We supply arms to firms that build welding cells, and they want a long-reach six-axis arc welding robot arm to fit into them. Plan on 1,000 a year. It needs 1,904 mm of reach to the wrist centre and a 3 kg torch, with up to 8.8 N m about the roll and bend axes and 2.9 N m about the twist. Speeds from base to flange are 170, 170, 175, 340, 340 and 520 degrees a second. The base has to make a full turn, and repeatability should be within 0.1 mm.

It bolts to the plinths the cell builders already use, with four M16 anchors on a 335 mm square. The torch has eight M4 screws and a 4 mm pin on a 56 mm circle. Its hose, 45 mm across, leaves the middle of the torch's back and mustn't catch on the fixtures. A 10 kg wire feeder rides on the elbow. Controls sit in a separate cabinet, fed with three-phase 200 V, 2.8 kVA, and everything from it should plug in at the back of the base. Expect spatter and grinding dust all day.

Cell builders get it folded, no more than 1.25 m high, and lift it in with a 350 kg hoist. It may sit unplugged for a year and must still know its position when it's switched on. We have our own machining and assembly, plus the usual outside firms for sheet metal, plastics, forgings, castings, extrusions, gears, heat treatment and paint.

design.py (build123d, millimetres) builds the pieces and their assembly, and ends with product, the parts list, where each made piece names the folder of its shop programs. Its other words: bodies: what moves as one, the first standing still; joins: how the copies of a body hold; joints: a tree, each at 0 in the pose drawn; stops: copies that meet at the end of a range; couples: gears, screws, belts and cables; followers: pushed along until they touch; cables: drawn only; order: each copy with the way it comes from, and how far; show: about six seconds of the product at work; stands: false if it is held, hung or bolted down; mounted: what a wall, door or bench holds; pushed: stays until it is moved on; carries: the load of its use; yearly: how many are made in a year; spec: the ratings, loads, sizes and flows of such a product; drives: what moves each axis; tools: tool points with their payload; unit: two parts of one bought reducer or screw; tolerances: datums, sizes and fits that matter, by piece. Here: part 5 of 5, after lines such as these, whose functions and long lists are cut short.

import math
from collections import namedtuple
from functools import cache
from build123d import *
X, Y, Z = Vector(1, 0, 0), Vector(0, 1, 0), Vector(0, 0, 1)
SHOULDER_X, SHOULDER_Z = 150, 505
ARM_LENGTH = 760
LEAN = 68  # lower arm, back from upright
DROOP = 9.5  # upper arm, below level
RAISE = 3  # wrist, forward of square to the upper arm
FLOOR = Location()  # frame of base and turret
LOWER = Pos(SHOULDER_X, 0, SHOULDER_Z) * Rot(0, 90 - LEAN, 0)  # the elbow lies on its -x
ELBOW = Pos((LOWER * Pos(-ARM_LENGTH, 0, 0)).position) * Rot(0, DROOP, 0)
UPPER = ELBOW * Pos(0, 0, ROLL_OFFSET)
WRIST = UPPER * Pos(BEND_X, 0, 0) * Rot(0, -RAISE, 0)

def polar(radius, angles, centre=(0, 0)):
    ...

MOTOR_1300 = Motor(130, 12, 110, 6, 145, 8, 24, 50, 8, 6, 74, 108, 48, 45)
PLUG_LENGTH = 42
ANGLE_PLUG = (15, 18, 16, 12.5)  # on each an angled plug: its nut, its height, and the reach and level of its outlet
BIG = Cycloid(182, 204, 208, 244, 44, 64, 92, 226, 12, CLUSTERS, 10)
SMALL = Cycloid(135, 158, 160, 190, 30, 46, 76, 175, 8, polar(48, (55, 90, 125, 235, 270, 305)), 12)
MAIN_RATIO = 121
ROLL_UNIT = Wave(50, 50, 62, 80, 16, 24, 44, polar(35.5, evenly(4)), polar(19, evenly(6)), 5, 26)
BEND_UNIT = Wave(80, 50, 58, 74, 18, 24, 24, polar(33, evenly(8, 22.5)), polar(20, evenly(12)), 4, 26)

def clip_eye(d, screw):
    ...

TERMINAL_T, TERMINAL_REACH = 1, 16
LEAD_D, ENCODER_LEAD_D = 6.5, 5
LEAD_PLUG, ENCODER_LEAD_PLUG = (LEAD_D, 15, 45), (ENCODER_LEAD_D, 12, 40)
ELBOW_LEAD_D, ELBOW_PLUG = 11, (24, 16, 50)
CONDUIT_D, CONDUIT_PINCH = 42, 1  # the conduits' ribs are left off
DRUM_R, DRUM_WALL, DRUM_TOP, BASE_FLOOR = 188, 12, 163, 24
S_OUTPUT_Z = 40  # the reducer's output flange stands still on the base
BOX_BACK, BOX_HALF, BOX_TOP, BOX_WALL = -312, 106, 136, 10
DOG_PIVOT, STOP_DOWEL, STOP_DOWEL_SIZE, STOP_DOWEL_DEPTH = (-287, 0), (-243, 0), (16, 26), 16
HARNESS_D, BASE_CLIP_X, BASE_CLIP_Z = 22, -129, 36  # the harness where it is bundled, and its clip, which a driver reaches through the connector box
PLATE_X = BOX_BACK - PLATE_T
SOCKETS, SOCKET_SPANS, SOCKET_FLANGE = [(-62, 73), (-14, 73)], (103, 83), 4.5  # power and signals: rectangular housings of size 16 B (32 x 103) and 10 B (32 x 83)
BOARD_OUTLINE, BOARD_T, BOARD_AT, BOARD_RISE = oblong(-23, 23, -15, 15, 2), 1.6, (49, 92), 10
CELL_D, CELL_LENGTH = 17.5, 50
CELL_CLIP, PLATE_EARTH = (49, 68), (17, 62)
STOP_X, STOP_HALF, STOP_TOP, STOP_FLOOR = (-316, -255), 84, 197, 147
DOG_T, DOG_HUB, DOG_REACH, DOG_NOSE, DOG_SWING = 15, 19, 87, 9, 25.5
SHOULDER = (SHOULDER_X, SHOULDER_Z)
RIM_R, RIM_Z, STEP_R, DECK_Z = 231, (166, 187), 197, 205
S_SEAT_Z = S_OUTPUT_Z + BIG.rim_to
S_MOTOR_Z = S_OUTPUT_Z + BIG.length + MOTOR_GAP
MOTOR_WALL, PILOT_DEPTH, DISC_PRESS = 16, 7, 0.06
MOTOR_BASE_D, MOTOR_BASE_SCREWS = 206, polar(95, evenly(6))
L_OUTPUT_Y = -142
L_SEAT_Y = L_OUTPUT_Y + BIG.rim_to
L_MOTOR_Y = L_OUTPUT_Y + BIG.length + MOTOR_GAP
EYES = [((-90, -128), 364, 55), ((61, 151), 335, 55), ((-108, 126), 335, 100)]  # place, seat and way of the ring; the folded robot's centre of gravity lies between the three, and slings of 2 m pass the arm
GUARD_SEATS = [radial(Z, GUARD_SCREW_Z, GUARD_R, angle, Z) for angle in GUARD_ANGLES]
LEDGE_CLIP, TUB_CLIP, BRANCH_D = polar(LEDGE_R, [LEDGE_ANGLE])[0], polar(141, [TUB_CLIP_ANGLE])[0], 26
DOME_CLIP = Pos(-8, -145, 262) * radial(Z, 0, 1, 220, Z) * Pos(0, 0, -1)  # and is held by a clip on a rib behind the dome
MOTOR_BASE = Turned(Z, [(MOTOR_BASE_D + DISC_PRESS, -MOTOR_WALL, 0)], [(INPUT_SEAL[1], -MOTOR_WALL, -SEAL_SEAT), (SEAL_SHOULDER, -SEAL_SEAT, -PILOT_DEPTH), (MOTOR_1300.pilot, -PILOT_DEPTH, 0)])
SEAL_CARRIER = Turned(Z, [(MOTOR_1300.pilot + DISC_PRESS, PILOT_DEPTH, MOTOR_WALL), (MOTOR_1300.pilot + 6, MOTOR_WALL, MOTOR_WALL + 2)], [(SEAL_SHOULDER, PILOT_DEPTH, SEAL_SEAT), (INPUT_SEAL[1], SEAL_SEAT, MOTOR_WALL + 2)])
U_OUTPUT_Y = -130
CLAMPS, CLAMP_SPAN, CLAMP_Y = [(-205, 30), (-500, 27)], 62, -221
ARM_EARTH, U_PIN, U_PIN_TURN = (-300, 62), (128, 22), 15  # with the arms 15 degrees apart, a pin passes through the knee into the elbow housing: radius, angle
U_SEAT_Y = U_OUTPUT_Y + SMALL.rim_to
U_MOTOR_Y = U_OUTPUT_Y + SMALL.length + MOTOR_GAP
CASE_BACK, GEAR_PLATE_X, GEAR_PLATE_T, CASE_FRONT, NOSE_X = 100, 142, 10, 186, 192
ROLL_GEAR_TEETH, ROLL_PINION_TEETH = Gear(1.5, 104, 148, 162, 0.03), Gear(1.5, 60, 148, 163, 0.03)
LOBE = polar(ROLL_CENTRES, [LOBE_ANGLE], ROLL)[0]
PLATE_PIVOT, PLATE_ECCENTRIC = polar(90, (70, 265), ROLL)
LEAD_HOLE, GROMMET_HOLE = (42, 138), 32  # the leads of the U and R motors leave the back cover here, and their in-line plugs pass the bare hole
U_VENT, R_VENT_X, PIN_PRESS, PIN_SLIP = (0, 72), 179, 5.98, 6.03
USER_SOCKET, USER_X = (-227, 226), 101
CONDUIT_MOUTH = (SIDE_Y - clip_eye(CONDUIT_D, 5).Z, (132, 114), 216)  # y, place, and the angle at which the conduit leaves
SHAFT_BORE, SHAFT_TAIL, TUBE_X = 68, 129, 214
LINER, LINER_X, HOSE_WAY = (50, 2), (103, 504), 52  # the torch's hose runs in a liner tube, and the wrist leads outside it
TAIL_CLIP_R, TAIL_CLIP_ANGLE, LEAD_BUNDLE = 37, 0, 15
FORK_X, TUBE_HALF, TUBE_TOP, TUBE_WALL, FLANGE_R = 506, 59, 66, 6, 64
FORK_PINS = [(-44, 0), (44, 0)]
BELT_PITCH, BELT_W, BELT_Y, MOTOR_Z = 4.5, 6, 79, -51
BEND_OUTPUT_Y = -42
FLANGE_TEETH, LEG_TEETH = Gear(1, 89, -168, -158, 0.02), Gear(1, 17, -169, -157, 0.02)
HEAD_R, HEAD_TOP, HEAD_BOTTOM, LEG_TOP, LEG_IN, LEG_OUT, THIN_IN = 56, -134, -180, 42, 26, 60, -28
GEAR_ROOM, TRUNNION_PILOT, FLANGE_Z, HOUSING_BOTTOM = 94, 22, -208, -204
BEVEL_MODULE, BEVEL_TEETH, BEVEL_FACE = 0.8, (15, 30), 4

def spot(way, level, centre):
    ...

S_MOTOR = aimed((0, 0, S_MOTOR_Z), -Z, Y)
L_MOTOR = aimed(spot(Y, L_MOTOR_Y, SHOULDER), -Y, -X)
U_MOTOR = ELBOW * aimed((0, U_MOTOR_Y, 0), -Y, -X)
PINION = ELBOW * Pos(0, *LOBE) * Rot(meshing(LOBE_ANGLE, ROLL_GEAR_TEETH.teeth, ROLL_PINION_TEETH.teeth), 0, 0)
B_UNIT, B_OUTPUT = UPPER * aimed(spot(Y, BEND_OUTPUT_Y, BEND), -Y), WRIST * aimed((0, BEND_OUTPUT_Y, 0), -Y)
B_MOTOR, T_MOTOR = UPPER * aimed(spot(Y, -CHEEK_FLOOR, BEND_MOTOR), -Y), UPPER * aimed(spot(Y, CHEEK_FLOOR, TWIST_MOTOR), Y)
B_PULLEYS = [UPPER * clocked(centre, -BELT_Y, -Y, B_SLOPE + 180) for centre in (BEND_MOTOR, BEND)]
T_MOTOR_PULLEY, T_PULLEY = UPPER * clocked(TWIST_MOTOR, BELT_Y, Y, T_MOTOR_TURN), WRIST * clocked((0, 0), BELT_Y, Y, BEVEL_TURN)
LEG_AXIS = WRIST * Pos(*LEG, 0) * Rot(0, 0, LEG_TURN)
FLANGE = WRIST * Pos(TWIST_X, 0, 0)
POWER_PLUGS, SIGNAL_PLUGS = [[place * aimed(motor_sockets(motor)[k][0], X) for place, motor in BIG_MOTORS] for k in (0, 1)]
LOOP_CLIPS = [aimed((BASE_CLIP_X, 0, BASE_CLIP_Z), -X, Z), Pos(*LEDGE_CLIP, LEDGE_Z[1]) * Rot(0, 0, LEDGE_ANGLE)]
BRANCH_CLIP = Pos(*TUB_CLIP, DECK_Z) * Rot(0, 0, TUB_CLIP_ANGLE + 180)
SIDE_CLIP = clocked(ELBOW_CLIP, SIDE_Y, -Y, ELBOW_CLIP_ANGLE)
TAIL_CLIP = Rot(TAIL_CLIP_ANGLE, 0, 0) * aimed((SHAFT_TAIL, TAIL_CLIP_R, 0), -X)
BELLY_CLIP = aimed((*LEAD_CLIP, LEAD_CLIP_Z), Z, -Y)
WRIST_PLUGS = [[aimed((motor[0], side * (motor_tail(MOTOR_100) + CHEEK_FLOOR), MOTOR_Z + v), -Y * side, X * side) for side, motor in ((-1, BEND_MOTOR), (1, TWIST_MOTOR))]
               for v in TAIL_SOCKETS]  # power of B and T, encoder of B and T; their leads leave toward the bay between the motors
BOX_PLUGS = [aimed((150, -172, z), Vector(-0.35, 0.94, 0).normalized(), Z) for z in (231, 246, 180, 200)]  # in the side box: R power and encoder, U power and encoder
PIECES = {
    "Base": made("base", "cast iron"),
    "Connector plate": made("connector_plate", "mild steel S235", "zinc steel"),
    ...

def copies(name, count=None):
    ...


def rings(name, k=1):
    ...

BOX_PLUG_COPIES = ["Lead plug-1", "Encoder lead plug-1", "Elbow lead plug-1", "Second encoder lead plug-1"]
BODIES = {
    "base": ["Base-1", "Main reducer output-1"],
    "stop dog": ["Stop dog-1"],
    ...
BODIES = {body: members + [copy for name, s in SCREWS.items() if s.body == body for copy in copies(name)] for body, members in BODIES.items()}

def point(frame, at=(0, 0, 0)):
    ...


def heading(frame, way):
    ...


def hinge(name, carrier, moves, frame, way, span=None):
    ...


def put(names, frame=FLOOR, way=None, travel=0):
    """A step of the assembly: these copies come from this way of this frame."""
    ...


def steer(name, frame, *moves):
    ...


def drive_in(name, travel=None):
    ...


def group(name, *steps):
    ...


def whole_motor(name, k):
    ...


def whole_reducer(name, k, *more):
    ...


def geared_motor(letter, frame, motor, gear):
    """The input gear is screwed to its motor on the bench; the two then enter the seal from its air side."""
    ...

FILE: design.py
def wrist_motor(k, letter, frame, wheel):
    return [group(f"{letter} pulley", put(wheel), put(f"Pulley flange-{k}", frame, Z, 5)),
            group(f"{letter} drive", put(f"Motor plate-{k}"), put(whole_motor("Wrist motor", k), frame, -Z, 30), drive_in(f"{letter} motor screw"), put(f"@{letter} pulley", frame, Z, 25),
                  put(f"Pulley set screw-{k}", (B_PULLEYS[0], T_MOTOR_PULLEY)[k - 1], X, 6)),
            put(f"@{letter} drive", frame, Z, 140), drive_in(f"{letter} plate screw"), put([f"Wrist power plug-{k}", f"Wrist encoder plug-{k}"], frame, -Z, 35)]


ORDER = [
    put("Base-1"), drive_in("Earth screw"), drive_in("S drain plug"),
    put("Stop dowel-1", FLOOR, Z, 20), group("stop", put("Stop housing-1"), put(copies("Stop pad", 2), FLOOR, Z, 55), put("Zero plate-3", FLOOR, Z, 10), drive_in("Base zero screw")),
    put("@stop", FLOOR, Z, 40), drive_in("Stop housing screw", 80), put("Dog washer-1", FLOOR, Z, 55), put("Stop dog-1", FLOOR, Z, 55), put("Dog pin-1", FLOOR, Z, 90), put("Stop lid-1", FLOOR, Z, 10), drive_in("Stop lid screw"),
    group("S drive", put("Motor base-1"), put("Input seal-1", FLOOR, -Z, 20), *geared_motor("S", S_MOTOR, whole_motor("Main motor", 1), "Main reducer input gear-1"), drive_in("S grease plug")),
    group("turret", put("Turret-1"), put("@S drive", FLOOR, -Z, 270), drive_in("Motor base screw"), put(whole_reducer("Main reducer", 1), FLOOR, -Z, 70), drive_in("S reducer screw"),
          put("Loop guard-1", FLOOR, -Z, 95), *[put(f"Loop guard screw-{k + 1}", seat, Z, 12) for k, seat in enumerate(GUARD_SEATS)]),
    put("@turret", FLOOR, Z, 140), drive_in("S output screw"),
    # The harness is now fed in by the connector box and up through the window, and then clipped
    put("Harness clip-1", FLOOR, -X, 230), drive_in("Base clip screw"), steer("Harness clip-2", FLOOR, (0, 0, 2), (0, -20, 0), (0, 0, 200)), drive_in("Loop clip screw", 200), put("Branch clip-1", FLOOR, Z, 150), drive_in("Turret clip screw"),
    put(["Power plug-1", "Encoder plug-1"], FLOOR, Y, 16),
    put("Seal carrier-1", FLOOR, -Y, 80), put("Input seal-2", FLOOR, -Y, 80), put(whole_reducer("Main reducer", 2), FLOOR, -Y, 100), drive_in("L reducer screw"),
    *geared_motor("L", L_MOTOR, whole_motor("Shoulder motor", 1), "Main reducer input gear-2"), drive_in("L grease vent"), put(["Power plug-2", "Encoder plug-2"], FLOOR, -X, 16),
    put(copies("Lifting eye", len(EYES)), FLOOR, Z, 22), put("Zero plate-1", FLOOR, Z, 10), drive_in("L zero screw"), drive_in("Zero block screw"), put("Zero plate-4", FLOOR, Z, 10), drive_in("S zero screw"), drive_in("Rim pad screw"), drive_in("Rim screw"),
    put(copies("Shoulder buffer", 2), FLOOR, -Y, 55), drive_in("Back buffer screw", 40), drive_in("Front buffer screw", 40), put("Dome clip-1", FLOOR, -Y, 60), drive_in("Dome clip screw"),
    group("tub cover", put("Tub cover-1"), put("Tub plug-1", FLOOR, Z, 5)), steer("@tub cover", FLOOR, (0, 0, 5), (-120, 0, 0)), drive_in("Tub cover screw"),
    put("Lower arm-1", FLOOR, -Y, 60), drive_in("L output screw"), drive_in("L grease plug"), put("Elbow buffer-1", LOWER, Z, 20), drive_in("Elbow buffer screw", 26),
    group("elbow", put("Elbow housing-1"), put("Seal carrier-2", ELBOW, -Y, 80), put("Input seal-3", ELBOW, -Y, 80), put(whole_reducer("Elbow reducer", 1), ELBOW, -Y, 100), drive_in("U reducer screw"),
          *geared_motor("U", U_MOTOR, whole_motor("Main motor", 2), "Elbow reducer input gear-1"), drive_in("U grease vent"), put(["Power plug-3", "Encoder plug-3"], ELBOW, -X, 16),
          drive_in("Transport lug screw"), drive_in("Barrel pad screw"), drive_in("Elbow front screw"), put(["Gear plate pin-1", "Eccentric pin-1"], ELBOW, -X, 55)),
    put("@elbow", FLOOR, Y, 60), drive_in("U output screw"), drive_in("U grease plug"), put("Zero plate-2", FLOOR, -Y, 10), drive_in("U zero screw"),
    group("roll shaft", put("Roll shaft-1"), put(rings("Roll bearing"), UPPER, -X, 95)), put("@roll shaft", UPPER, X, 95),
    group("retainer", put("Roll retainer-1"), put("Front roll seal-1", UPPER, X, 10)), put("@retainer", UPPER, X, 30), drive_in("Retainer screw"),
    put("Roll gear-1", UPPER, -X, 85), drive_in("Roll gear screw"),
    put("Tube-1", UPPER, X, 20), drive_in("Tube screw"),
    group("R drive", put("Gear plate-1"), put("Back roll seal-1", UPPER, -X, 15), put(whole_reducer("Roll reducer", 1, "wave generator"), UPPER, -X, 25), drive_in("R reducer screw"), put("Roll input seal-1", UPPER, -X, 20),
          put("Roll pinion-1", UPPER, X, 10), drive_in("Roll pinion screw")),
    put("@R drive", UPPER, -X, 70), drive_in("Gear plate screw"), put("Tail clip-1", UPPER, -X, 35), drive_in("Tail clip screw"),
    put("Lead clip-1", UPPER, Z, 120), drive_in("Lead clip screw", 120),  # the wrist leads go through with their plugs on, before the liner
    group("back cover", put("Back cover-1"), put(["Grommet-1", "Hose grommet-1"], ELBOW, -X, 8)), put("@back cover", UPPER, -X, 12), drive_in("Back cover screw"),
    put(whole_motor("Roll motor", 1), UPPER, -X, 45), drive_in("R motor screw"), drive_in("R input screw", 65), drive_in("R grease plug"), drive_in("R grease vent"),
    put("Hose liner-1", UPPER, X, 410), put("Liner set screw-1", UPPER, Z, 45),
    put(copies("Fork pin", 2), UPPER, X, 10), put("Fork-1", UPPER, X, 15), drive_in("Fork screw"), drive_in("Lower fork screw", 220), put(copies("Blanking plug", 2), UPPER, X, 12), put("Cheek plug-1", UPPER, -Y, 15), put("Cheek plug-2", UPPER, Y, 15), drive_in("Cheek screw"),
    group("output", put("Output housing-1"), put(rings("Flange bearing", 1), WRIST, Z, 30), put(rings("Flange bearing", 2), WRIST, Z, 20), put("Clamp ring-1", WRIST, Z, 10), drive_in("Clamp ring screw"),
          put("Lower flange seal-1", WRIST, -Z, 10),
          put("Tool flange-1", WRIST, -Z, 72), steer("Flange key-1", WRIST, (3, 0, 0), (0, 0, 40)), put("Flange gear-1", WRIST, Z, 40), put("Flange nut-1", WRIST, Z, 25)),

    group("wrist", put("Wrist body-1"), put("Upper flange seal-1", WRIST, -Z, 45), put("Housing pin-1", WRIST, -Z, 10), put(rings("Leg bearing"), WRIST, -Z, 40), put(rings("Small bearing", 3), WRIST, Z, 70),
          put("Leg shaft-1", WRIST, -Z, 180), put("Wheel shim-1", WRIST, Z, 65), put("Bevel wheel-1", WRIST, Z, 65), put("End washer-1", WRIST, Z, 55),
          drive_in("Bevel wheel screw"), put("Wrist cap-1", WRIST, Z, 10), drive_in("Wrist cap screw"), put("@output", WRIST, -Z, 50), put("Jack screw-1", WRIST, X, 12), drive_in("Output housing screw"), drive_in("T grease plug"), drive_in("T grease vent"), drive_in("Leg vent")),
    put("@wrist", UPPER, X, 110),
    group("input cap", put("Input cap-1"), put(rings("Input bearing", 2), B_UNIT, -Z, 8), put("Bend input seal-1", B_UNIT, Z, 6)),
    group("bend reducer", put(whole_reducer("Bend reducer", 1, "wave generator")), put(rings("Input bearing", 1), B_UNIT, -Z, 8), put("@input cap", B_UNIT, Z, 25), put("Pulley key-2", B_PULLEYS[1], X, 3)),
    put("@bend reducer", UPPER, -Y, 40), drive_in("B reducer screw"), drive_in("B grease plug"), drive_in("B output screw"),
    group("trunnion", put("Trunnion-1"), put(rings("Trunnion bearing"), WRIST, Y, 15),
          put(rings("Small bearing", 1), WRIST, -Y, 8), put("Pinion shim-1", WRIST, -Y, 3), put("Bevel pinion-1", WRIST, -Y, 30), put("Bevel spacer-1", WRIST, Y, 22), put(rings("Small bearing", 2), WRIST, Y, 18), put("Pulley key-1", T_PULLEY, X, 3)),
    put("@trunnion", UPPER, Y, 30), drive_in("Trunnion screw"), put("Bearing ring-1", UPPER, Y, 15), drive_in("Bearing ring screw"),
    put("Twist pulley-1", UPPER, Y, 15), put("Pulley washer-1", UPPER, Y, 5), drive_in("Twist pulley screw"),
    put("Bend input pulley-1", UPPER, -Y, 15), put("Pulley washer-2", UPPER, -Y, 5), drive_in("Bend pulley screw"),
    *wrist_motor(1, "B", B_MOTOR, "Bend pulley-1"), *wrist_motor(2, "T", T_MOTOR, "Twist motor pulley-1"),
    {"put": ["Bend belt-1", "Twist belt-1"], "in_place": "wound"},  # each endless belt is looped over its motor's pulley, and slid sideways onto the open side of the other; then its motor plate is drawn back
    put("Bend belt cover-1", UPPER, -Y, 20), drive_in("Bend cover screw"), put("Twist belt cover-1", UPPER, Y, 20), drive_in("Twist cover screw"),
    put("Tube lid-1", UPPER, Z, 15), drive_in("Tube lid screw"),
    put(BOX_PLUG_COPIES, ELBOW, -Y, 85), put("Side clip-1", ELBOW, -Y, 10), drive_in("Side clip screw"),
    group("side cover", put("Side cover-1"), put("User socket-1", ELBOW, -X, 20), drive_in("User socket screw")), put("@side cover", ELBOW, -Y, 20), drive_in("Side cover screw"),
    put(copies("Conduit clamp", 2), FLOOR, -Y, 55), drive_in("Conduit clamp screw"), put("Earth terminal-2", FLOOR, -Y, 55), drive_in("Arm earth screw"), put("Arm cover-1", FLOOR, -Y, 10), drive_in("Arm cover screw"),
    put("Cable dome-1", FLOOR, -Y, 30), drive_in("Dome screw"),
    group("connector plate", put("Connector plate-1"), put("Earth terminal-1", FLOOR, X, 5), drive_in("Plate earth screw")),
    put("@connector plate", FLOOR, -X, 15), drive_in("Connector plate screw"), put(["Power socket-1", "Cable socket-1"], FLOOR, -X, 20), drive_in("Socket screw"),
    group("battery door", put("Battery door-1"), put(copies("Board post", 4), FLOOR, X, 5), drive_in("Board post screw"), put("Battery board-1", FLOOR, X, 5), drive_in("Board screw"),
          put("Battery clip-1", FLOOR, X, 25), drive_in("Battery clip screw"), put("Battery-1", FLOOR, Y, 35)),
    put("@battery door", FLOOR, -X, 30), drive_in("Battery door screw"),
]


def cable(d, *runs):
    """A cable through runs of (body, frame, points); a point may carry the way in which the cable passes it."""
    stations = [(body, frame, (frame * Pos(p[:3])).position, p[3:]) for body, frame, points in runs for p in points]
    through = []
    for k, (body, frame, at, way) in enumerate(stations):
        chords = [(b[2] - a[2]).normalized() for a, b in zip(stations[max(k - 1, 0):k + 1], stations[max(k - 1, 0) + 1:k + 2])]
        way = Vector(heading(frame, way[0])) if way else sum(chords, Vector())
        through.append([body, [round(v, 2) for v in at], [round(v, 4) for v in way.normalized()]])
    return {"d": d, "finish": "black rubber", "through": through}


def shifted(points, by):
    return [(*(Vector(p[:3]) + Vector(by)), *p[3:]) for p in points]


def round_base(radius, level, angles, sense):
    return [(*place, level, Vector(-place[1], place[0]) * sense) for place in polar(radius, angles)]


def round_shaft(x, radii_and_angles):
    return [(x, *polar(radius, [angle])[0]) for radius, angle in radii_and_angles]


def eye(clip, d, screw, sense=1, along=0):
    """The point and the way at which a bundle passes its clip."""
    return (*(clip * Pos(clip_eye(d, screw) + Y * sense * along)).position, Vector(heading(clip, Y * sense)))


def loop(lane):
    """From the base's clip, a lower leg on the floor, a bend that rolls half as far as the turret turns, and an upper leg to the turret's clip"""
    (_, r, (out, up)), (low, high) = LOOP_LANES[lane], LOOP_Z
    first, last = [eye(clip * Pos(by), HARNESS_D, 6, sense) for clip, by, sense in zip(LOOP_CLIPS, ((up, 0, out), (out, 0, up)), (1, 1))]
    bend = [(*polar(r, [LOOP_START - math.degrees(along / r)])[0], (low + high) / 2 + rise) for along, rise in polar((high - low) / 2, (-60, -30, 0, 30, 60))]
    return [("base", FLOOR, [first, *round_base(r, low, (132, 102, 72, LOOP_START), -1), *bend[:2]]),
            ("turret", FLOOR, [*bend[2:], *round_base(r, high, (LOOP_START, 72, 102, 132), 1), last])]


def base_trunk(lane, socket, *entry):
    """From its socket, round the S reducer in the loop, to the joint in the turret"""
    d, _, (out, up) = LOOP_LANES[lane]
    return cable(d, ("base", FLOOR, [(PLATE_X + 16, SOCKETS[socket][0], entry[0][2], X), *entry]), *loop(lane), ("turret", FLOOR, shifted([(*TUB_JOINT, TUB_WAY)], (-out, up, up))))


def arm_trunk(d, side):
    """On through the conduits and the lower arm to the side box"""
    return cable(d, ("turret", FLOOR, shifted([(*TUB_JOINT, TUB_WAY), (-121, -35, 239), (-78, -41, 254), (-52, -64, 270), (-45, -99, 280), (-38, -138, 290), *DOME_RUN[1:]], (0, 0, -side))),
                 ("lower arm", LOWER, shifted([*SHOULDER_RUN, *KNEE_RUN], (0, -side, 0))), ("elbow", ELBOW, shifted([*BOX_RUN[:2], (151, -222, 142), (161, -222, 170), BOX_JOINT], (0, -side, 0))))


# In the loop, four thin robot cables (fine strands, ETFE) are laced side by side to a flat band, so that each bends at 7.5 diameters or more: its diameter, its radius, and its place in the clips
LOOP_LANES = [(10, 137, (-4, -4)), (8.5, 146.25, (-4, 5)), (8.5, 154.75, (5, -4)), (8.5, 163.25, (4.5, 4.5))]  # signals; L; S and U; R, B and T
LOOP_Z, LOOP_START = (BASE_FLOOR + 5.5, 181), 42
BOX_JOINT, TUB_JOINT, TUB_WAY = (158, -220, 196), (-150, -18, DECK_Z + 3), Vector(0.4, -0.6, 0.7)
DOME_RUN = [eye(DOME_CLIP, CONDUIT_D, 6, -1, -12), eye(DOME_CLIP, CONDUIT_D, 6, -1, 10), (3, -194, 297), (46, -226, 316), (96, -252, 356)]
SHOULDER_RUN = [(18, -268, -100), (2, -274, -42), (-52, -266, 4), (-140, -247, 27), (CLAMPS[0][0] - 12, CLAMP_Y - CONDUIT_D / 2, CLAMPS[0][1], -X)]
KNEE_RUN = [(CLAMPS[1][0] + 12, CLAMP_Y - CONDUIT_D / 2, CLAMPS[1][1], -X), (-548, -246, 11), (-615, -249, -68), (-685, -244, -120), (-742, -243, -82), (-742, -243, -12)]
BOX_RUN = [(68, -240, 55), (CONDUIT_MOUTH[1][0] - 4, CONDUIT_MOUTH[0], CONDUIT_MOUTH[1][1] - 2), eye(SIDE_CLIP, CONDUIT_D, 5, 1, 10)]
TUB_RUN = [(-138, 14, 222), eye(BRANCH_CLIP, BRANCH_D, 6, 1)]
BACK_RUN = [(121, -47, 147), (125, -6, 128), (118, 26, 135), (CASE_BACK - 2, *LEAD_HOLE)]
SHAFT_RUN = round_shaft(118, [(88, 140), (88, 105), (88, 65), (84, 45), (66, 25)])  # the wrist leads' slack, which R winds in


def tub_lead(d, by, *points):
    return cable(d, ("turret", FLOOR, [TUB_JOINT, *shifted(TUB_RUN, by), *points]))


def through(plug, length):
    return [(*(plug * Pos(0, 0, along)).position, Vector(heading(plug, Z))) for along in (0, length)]


def back_lead(d, plug, by, *points):
    return cable(d, ("elbow", ELBOW, [BOX_JOINT, *plug, (119, -98, min(plug[0][2] - 4, 215)), *shifted(BACK_RUN, by), *points]))


def wrist_lead(d, plug, place, lane, *points):
    """In a spiral to the clip on the roll shaft's tail, side by side between shaft and liner, and under the T motor to its plug; place is its place in the clips."""
    (u, v), angle = place, lane - 90
    gap, outlet = polar((SHAFT_BORE + LINER[0]) / 4, [angle])[0], plug * Pos(ANGLE_PLUG[2], 0, ANGLE_PLUG[3])
    y, floor = 1.1 * gap[0], MOTOR_Z - 25
    return cable(d, ("elbow", ELBOW, shifted([BOX_JOINT, (140, -150, 215), (120, -100, 216)], (u, 0, v / 2))),
                 ("upper arm", UPPER, [*shifted(SHAFT_RUN, (-v, 0, u)), eye(TAIL_CLIP * Pos(u, 0, v), LEAD_BUNDLE, 3, 1), *round_shaft(117 - v / 3, [(44 + u / 2, lane / 3 - 32)]), *round_shaft(121, [(31, angle + 19)]), (SHAFT_TAIL + 10, *gap, X), (240, *gap, X),
                                       eye(BELLY_CLIP * Pos(-u, 0, v), LEAD_BUNDLE, 4), (484, y, -44, X), (522, y, -46), (543, y, -63), (568, y, floor, X), (588, y, floor, X), *points, (*outlet.position, -Vector(heading(outlet, X)))]))


def plug_end(place):
    return (*(place * Pos(0, 0, PLUG_LENGTH)).position, -Vector(heading(place, Z)))


# The controller's cabinet is left out. Rails, all from the cabinet, which fuses them, and whose stop button cuts the drives and drops the brakes:
#   power socket, three power cables: 200 V three-phase from six servo amplifiers. S and U 10.7 A (28 peak): each phase on a 40 A contact and 1.5 mm2; L 16.7 A (42 peak): each phase on two 40 A contacts and 2.5 mm2;
#     R 1.6 A (5 peak), B and T 0.9 A (2.8 peak): on 10 A contacts and 0.5 mm2, as is 24 V, 3 A to the six holding brakes, in the same leads as the motors' phases;
#     earth, 2.5 mm2, to screws of its own on the connector plate and in the lower arm, and in each lead to its motor's case, and so to turret, elbow and upper arm
#   cable socket, signal cable: 5 V, 0.9 A and a serial pair for each of the six absolute encoders; 17 cores of 24 V, 2.7 A to the user socket for the wire feeder
#   battery board: 3.6 V, 0.1 mA from the lithium cell into the cable socket, which keeps the encoders' turn counts; the cell's plug is a JST PH, that of the lead to the socket a JST XH
# The harness comes made up, with its plugs on, and is fed in from the connector box; the conduits are then slid over it. It branches in the turret to the leads of S and L, and in the side box
# to the in-line plugs of U and R, the leads of B and T and the user socket; its cores run through, and each branch is drawn from that point
CABLES = [
    base_trunk(0, 1, (-250, -28, 66), (-185, -50, 56)), base_trunk(1, 0, (-200, -62, 88)), base_trunk(2, 0, (-205, -56, 58)), base_trunk(3, 0, (-205, -58, 73)), arm_trunk(14, -5.5), arm_trunk(11, 7),
    cable(CONDUIT_D, ("turret", FLOOR, DOME_RUN), ("lower arm", LOWER, SHOULDER_RUN)),
    cable(CONDUIT_D, ("lower arm", LOWER, KNEE_RUN), ("elbow", ELBOW, BOX_RUN)),
    tub_lead(11, (5, -4, -2), (-80, 105, 224), (-71, 139, 230), (-44, 157, 236), (-14, 147, 240), plug_end(POWER_PLUGS[0])),
    tub_lead(6, (2, -2, 8), (-74, 96, 234), (-35, 122, 250), (-8, 135, 300), plug_end(SIGNAL_PLUGS[0])),
    tub_lead(13, (-5, 3, -2), (-81, 101, 224), (-52, 120, 258), (-40, 112, 335), (-28, 90, 440), plug_end(POWER_PLUGS[1])),
    tub_lead(6, (-4, 3, 8), (-80, 101, 234), (-64, 128, 262), (-54, 130, 340), (-15, 165, 460), plug_end(SIGNAL_PLUGS[1])),
    back_lead(ELBOW_LEAD_D, through(BOX_PLUGS[2], ELBOW_PLUG[2]), (0, -3, -3), (65, 49, 119), (10, 55, 81), (-131, 53, 86), (-164, 53, 43), (-152, 53, 11), plug_end(ELBOW.inverse() * POWER_PLUGS[2])),
    back_lead(ENCODER_LEAD_D, through(BOX_PLUGS[3], ENCODER_LEAD_PLUG[2]), (0, 6, -3), (66, 70, 112), (10, 110, 80), (-70, 140, 66), (-122, 144, 44), (-124, 144, 10), plug_end(ELBOW.inverse() * SIGNAL_PLUGS[2])),
    back_lead(LEAD_D, through(BOX_PLUGS[0], LEAD_PLUG[2]), (0, 3, 5), (72, 56, 152), (62, LOBE[0] - 29, LOBE[1], Y)),
    back_lead(ENCODER_LEAD_D, through(BOX_PLUGS[1], ENCODER_LEAD_PLUG[2]), (0, -3, 6), (40, 46, 150), (2, 66, 160), (-4, LOBE[0] - 23.5, LOBE[1], Y)),
    cable(7, ("elbow", ELBOW, [BOX_JOINT, (144, -226, 219), (USER_X + 14, *USER_SOCKET, -X)])),
    wrist_lead(LEAD_D, WRIST_PLUGS[0][0], (3.3, 0), 6.5, (624, 30, -69)),
    wrist_lead(LEAD_D, WRIST_PLUGS[0][1], (-3.3, 0), -6.5, (607, -11, -74), (615, -29, -68), (608, -47, -62)),
    wrist_lead(ENCODER_LEAD_D, WRIST_PLUGS[1][0], (0, 4.8), 19, (624, 33, -59)),
    wrist_lead(ENCODER_LEAD_D, WRIST_PLUGS[1][1], (0, -4.8), -19, (607, -17, -71), (616, -32, -59), (608, -48, -47)),
    cable(3.5, ("base", FLOOR, [(BOX_BACK + 2.1, PLATE_EARTH[0], PLATE_EARTH[1] - TERMINAL_REACH, -Z), (BOX_BACK + 18, 2, 32), (BOX_BACK + 40, -30, 36), (BOX_BACK + 34, -56, 46), (PLATE_X + 16, SOCKETS[0][0], 48, -X)])),
    cable(3.5, ("lower arm", LOWER, [(ARM_EARTH[0] + TERMINAL_REACH, CLAMP_Y - 2.1, ARM_EARTH[1], X), (-262, -232, 54), (CLAMPS[0][0] - 12, CLAMP_Y - CONDUIT_D / 2 - 5, CLAMPS[0][1] + 8, X)])),
    cable(3, ("base", FLOOR, [(PLATE_X + 10, CELL_CLIP[0] + CELL_LENGTH / 2, 52, Y), (PLATE_X + 22, 84, 66), (PLATE_X + 28, 72, 86), (PLATE_X + 18, 60, BOARD_AT[1], -X)])),
    cable(3, ("base", FLOOR, [(PLATE_X + 18, 38, BOARD_AT[1], X), (PLATE_X + 40, 12, 92), (PLATE_X + 16, SOCKETS[1][0], 92, -X)])),
]


def fit(at, d, grade, **more):
    return {"at": list(at), "d": d, "size": grade, **more}


def in_line(axis, seat, unit, face):
    """A reducer's pilot, and the pilot of its motor, which is cut in the same set-up."""
    return [fit(spot(Y, seat + 10, axis), unit.body, "H7"), fit(spot(Y, face - 3, axis), MOTOR_1300.pilot, "H7", position=COAXIAL)]


COAXIAL = 0.03  # what the cycloidal reducers ask of their motors' seats
ROLL_RATIO = ROLL_GEAR_TEETH.teeth / ROLL_PINION_TEETH.teeth
ELBOW_FOLD = 90 - LEAN - DROOP - 90  # the upper arm against square to the lower arm

product = {
    "name": "Six-axis arc welding robot arm",
    "yearly": 1000,
    "pieces": PIECES,
    "bodies": BODIES,
    "joins": [
        *[[pad_copy, "Stop housing-1", "glue"] for pad_copy in copies("Stop pad", 2)],
        ["Bevel wheel-1", "Leg shaft-1", "glue"],  # retaining compound fills the play of the wheel's flat
        ["Battery-1", "Battery clip-1", "clamp"], ["Grommet-1", "Back cover-1", "snap"], ["Hose grommet-1", "Back cover-1", "snap"],
        ["Motor base-1", "Turret-1", "press"], ["Tub plug-1", "Tub cover-1", "press"], *[[plug, "Fork-1", "press"] for plug in copies("Blanking plug", 2) + copies("Cheek plug", 2)],
        ["Roll input seal-1", "Roll reducer case-1", "press"], ["Bend input seal-1", "Input cap-1", "press"], *[[ring, "Bend reducer wave generator-1", "press"] for ring in copies("Input bearing inner ring", 2)],
        ["Input seal-1", "Motor base-1", "press"], ["Input seal-2", "Seal carrier-1", "press"], ["Input seal-3", "Seal carrier-2", "press"], ["Seal carrier-1", "Turret-1", "press"], ["Seal carrier-2", "Elbow housing-1", "press"],
        ["Front roll seal-1", "Roll retainer-1", "press"], ["Back roll seal-1", "Gear plate-1", "press"], ["Upper flange seal-1", "Wrist body-1", "press"], ["Lower flange seal-1", "Output housing-1", "press"],
        ["Gear plate pin-1", "Elbow housing-1", "press"], ["Stop dowel-1", "Base-1", "press"], ["Housing pin-1", "Wrist body-1", "press"], *[[pin, "Tube-1", "press"] for pin in copies("Fork pin", 2)],
        ["Bend pulley-1", "Pulley flange-1", "stake"], ["Twist motor pulley-1", "Pulley flange-2", "stake"],
        ["Trunnion bearing inner ring-1", "Trunnion-1", "press"], ["Small bearing outer ring-1", "Trunnion-1", "press"], ["Small bearing outer ring-2", "Trunnion-1", "press"],
        ["Small bearing outer ring-3", "Wrist body-1", "press"], ["Leg bearing outer ring-1", "Wrist body-1", "press"],
    ],
    "joints": [
        hinge("S", "base", "turret", FLOOR, Z, [-180, 180]),
        hinge("L", "turret", "lower arm", LOWER, Y, [LEAN - 110, LEAN + 155]),
        hinge("U", "lower arm", "elbow", ELBOW, -Y, [-80 - ELBOW_FOLD, 160 - ELBOW_FOLD]),
        hinge("R", "elbow", "upper arm", UPPER, X, [-150, 150]),
        hinge("B", "upper arm", "wrist", WRIST, -Y, [-45 - RAISE, 180 - RAISE]),
        hinge("T", "wrist", "flange", FLANGE, Z, [-200, 200]),
        hinge("S rotor", "turret", "S rotor", FLOOR, Z), hinge("L rotor", "turret", "L rotor", LOWER, Y), hinge("U rotor", "elbow", "U rotor", ELBOW, -Y),
        hinge("R pinion", "elbow", "R pinion", PINION, X), hinge("R rotor", "elbow", "R rotor", PINION, X),
        hinge("B input", "upper arm", "B input", WRIST, -Y), hinge("B rotor", "upper arm", "B rotor", B_MOTOR, Z),
        hinge("leg shaft", "wrist", "leg shaft", LEG_AXIS, Z), hinge("T input", "wrist", "T input", WRIST, Y), hinge("T rotor", "upper arm", "T rotor", T_MOTOR, Z),
        hinge("stop dog", "base", "stop dog", Pos(*DOG_PIVOT, STOP_FLOOR), Z, [-DOG_SWING, DOG_SWING]),
    ],
    "stops": [{"joint": "stop dog", "at": side * DOG_SWING, "between": ["Stop dog-1", f"Stop pad-{k}"]} for k, side in ((1, 1), (2, -1))],
    "followers": [{"joint": "stop dog", "between": ["Stop dog-1", "Turret-1"], "pushed": True}],
    "couples": [
        {"follows": "S rotor", "drive": "S", "ratio": -MAIN_RATIO, "between": ["Main reducer input gear-1", "Main reducer output-1"], "unit": True},
        {"follows": "L rotor", "drive": "L", "ratio": MAIN_RATIO, "between": ["Main reducer input gear-2", "Main reducer output-2"], "unit": True},
        {"follows": "U rotor", "drive": "U", "ratio": -MAIN_RATIO, "between": ["Elbow reducer input gear-1", "Elbow reducer output-1"], "unit": True},
        {"follows": "R pinion", "drive": "R", "ratio": -ROLL_RATIO, "between": ["Roll pinion-1", "Roll gear-1"]},
        {"follows": "R rotor", "drive": "R pinion", "ratio": -ROLL_UNIT.ratio, "between": ["Roll reducer wave generator-1", "Roll reducer output-1"], "unit": True},
        {"follows": "B input", "drive": "B", "ratio": -BEND_UNIT.ratio, "between": ["Bend reducer wave generator-1", "Bend reducer output-1"], "unit": True},
        {"follows": "B rotor", "drive": "B input", "between": ["Bend pulley-1", "Bend input pulley-1"], "belt": "Bend belt-1"},
        {"follows": "leg shaft", "drive": "T", "ratio": -FLANGE_TEETH.teeth / LEG_TEETH.teeth, "between": ["Leg shaft-1", "Flange gear-1"]},
        {"follows": "T input", "drive": "leg shaft", "ratio": BEVEL_TEETH[1] / BEVEL_TEETH[0], "between": ["Bevel pinion-1", "Bevel wheel-1"]},
        {"follows": "T rotor", "drive": "T input", "between": ["Twist motor pulley-1", "Twist pulley-1"], "belt": "Twist belt-1"},  # the belt passes the bend axis, so this motor also turns with B
    ],
    "drives": [
        {"joint": "S", "by": ["Main motor stator-1", "Main motor rotor-1"], "rated": 800, "peak": 2200, "speed": 170, "brake": True},
        {"joint": "L", "by": ["Shoulder motor stator-1", "Shoulder motor rotor-1"], "rated": 1078, "peak": 2690, "speed": 170, "brake": True},
        {"joint": "U", "by": ["Main motor stator-2", "Main motor rotor-2"], "rated": 412, "peak": 1029, "speed": 175, "brake": True},
        {"joint": "R", "by": ["Roll motor stator-1", "Roll motor rotor-1"], "rated": 38, "peak": 58, "speed": 340, "brake": True},
        {"joint": "B", "by": ["Wrist motor stator-1", "Wrist motor rotor-1"], "rated": 18, "peak": 43, "speed": 340, "brake": True},
        {"joint": "T", "by": ["Wrist motor stator-2", "Wrist motor rotor-2"], "rated": 7.5, "peak": 15, "speed": 520, "brake": True, "with": "B"},
    ],
    "tools": [{"on": "Tool flange-1", "at": point(FLANGE, (0, 0, FLANGE_Z)), "payload_kg": 3}],
    "carries": [{"on": ["Elbow housing-1"], "newtons": 100}],  # the wire feeder on its bracket
    "tolerances": {
        "Base": {"features": [fit((0, 0, S_OUTPUT_Z + 2), BIG.output, "H7")]},
        "Turret": {"datums": [[SHOULDER_X, L_SEAT_Y, SHOULDER_Z + 123], [SHOULDER_X, L_SEAT_Y + 10, SHOULDER_Z + BIG.body / 2]],
                   "features": [fit((0, 0, S_SEAT_Z + 10), BIG.body, "H7"), fit((0, 0, S_MOTOR_Z - 8), MOTOR_BASE_D, "H7"), *in_line(SHOULDER, L_SEAT_Y, BIG, L_MOTOR_Y)]},
        "Motor base": {"datums": [[80, 40, 0], [MOTOR_BASE.outside[0][0] / 2, 0, -8]],
                       "features": [fit((0, 0, -8), MOTOR_BASE.outside[0][0], "js6"), fit((0, 0, -3), MOTOR_1300.pilot, "H7", position=COAXIAL)]},
        "Seal carrier": {"features": [fit((0, 0, MOTOR_WALL - 4), SEAL_CARRIER.outside[0][0], "js6")]},
        "Lower arm": {"features": [fit((0, L_OUTPUT_Y + 2, 0), BIG.output, "H7"), fit((-ARM_LENGTH, U_OUTPUT_Y + 2, 0), SMALL.output, "H7")]},
        "Elbow housing": {"datums": [[0, U_SEAT_Y, 90], [0, U_SEAT_Y + 10, SMALL.body / 2]],
                          "features": [*in_line((0, 0), U_SEAT_Y, SMALL, U_MOTOR_Y), fit((GEAR_PLATE_X + 4, *PLATE_PIVOT), PIN_PRESS, "H7", position=0.05)]},
        "Gear plate": {"features": [fit((GEAR_PLATE_X - 4, *PLATE_PIVOT), PIN_SLIP, "H7", position=0.03)]},
        "Tube": {"features": [fit((FORK_X - 4, *pin), PIN_PRESS, "H7", position=0.03) for pin in FORK_PINS]},
        "Fork": {"features": [fit((FORK_X + 4, *pin), PIN_SLIP, "H7", position=0.03) for pin in FORK_PINS]},
        "Wrist body": {"features": [fit((0, BEND_OUTPUT_Y + 2, 0), BEND_UNIT.pilot, "H7", position=0.03), fit((0, LEG_OUT - 2, 0), TRUNNION_PILOT, "H7", position=0.03)]},
    },
    "cables": CABLES,
    "order": ORDER,
    "stands": False,
    "mounted": ["Base-1"],
    "spec": {"grams": 280000, "volts": 200, "watts": 2800, "mates": [["Base-1", "holes 335"]],
             "loads": [{"joint": joint, "newton_metres": moment} for joint, moment in (("R", 8.8), ("B", 8.8), ("T", 2.9))]},
    "show": [
        {"move": {"L": 70, "U": 75, "B": 0}, "seconds": 1.5},
        {"move": {"S": -45, "L": 100, "U": 75, "R": -35, "B": 15, "T": -100}, "seconds": 1.2},
        {"move": {"S": 0, "L": 92, "U": 64, "R": 0, "B": 25, "T": 0}, "seconds": 1.2, "steady": True},
        {"move": {"S": 45, "L": 100, "U": 75, "R": 35, "B": 15, "T": 110}, "seconds": 1.2, "steady": True},
        {"move": {"S": 20, "L": 60, "U": 85, "R": 90, "B": 80, "T": 0}, "seconds": 1},
        {"move": {"S": 0, "L": 0, "U": 0, "R": 0, "B": 0, "T": 0}, "seconds": 1.5},
    ],
}
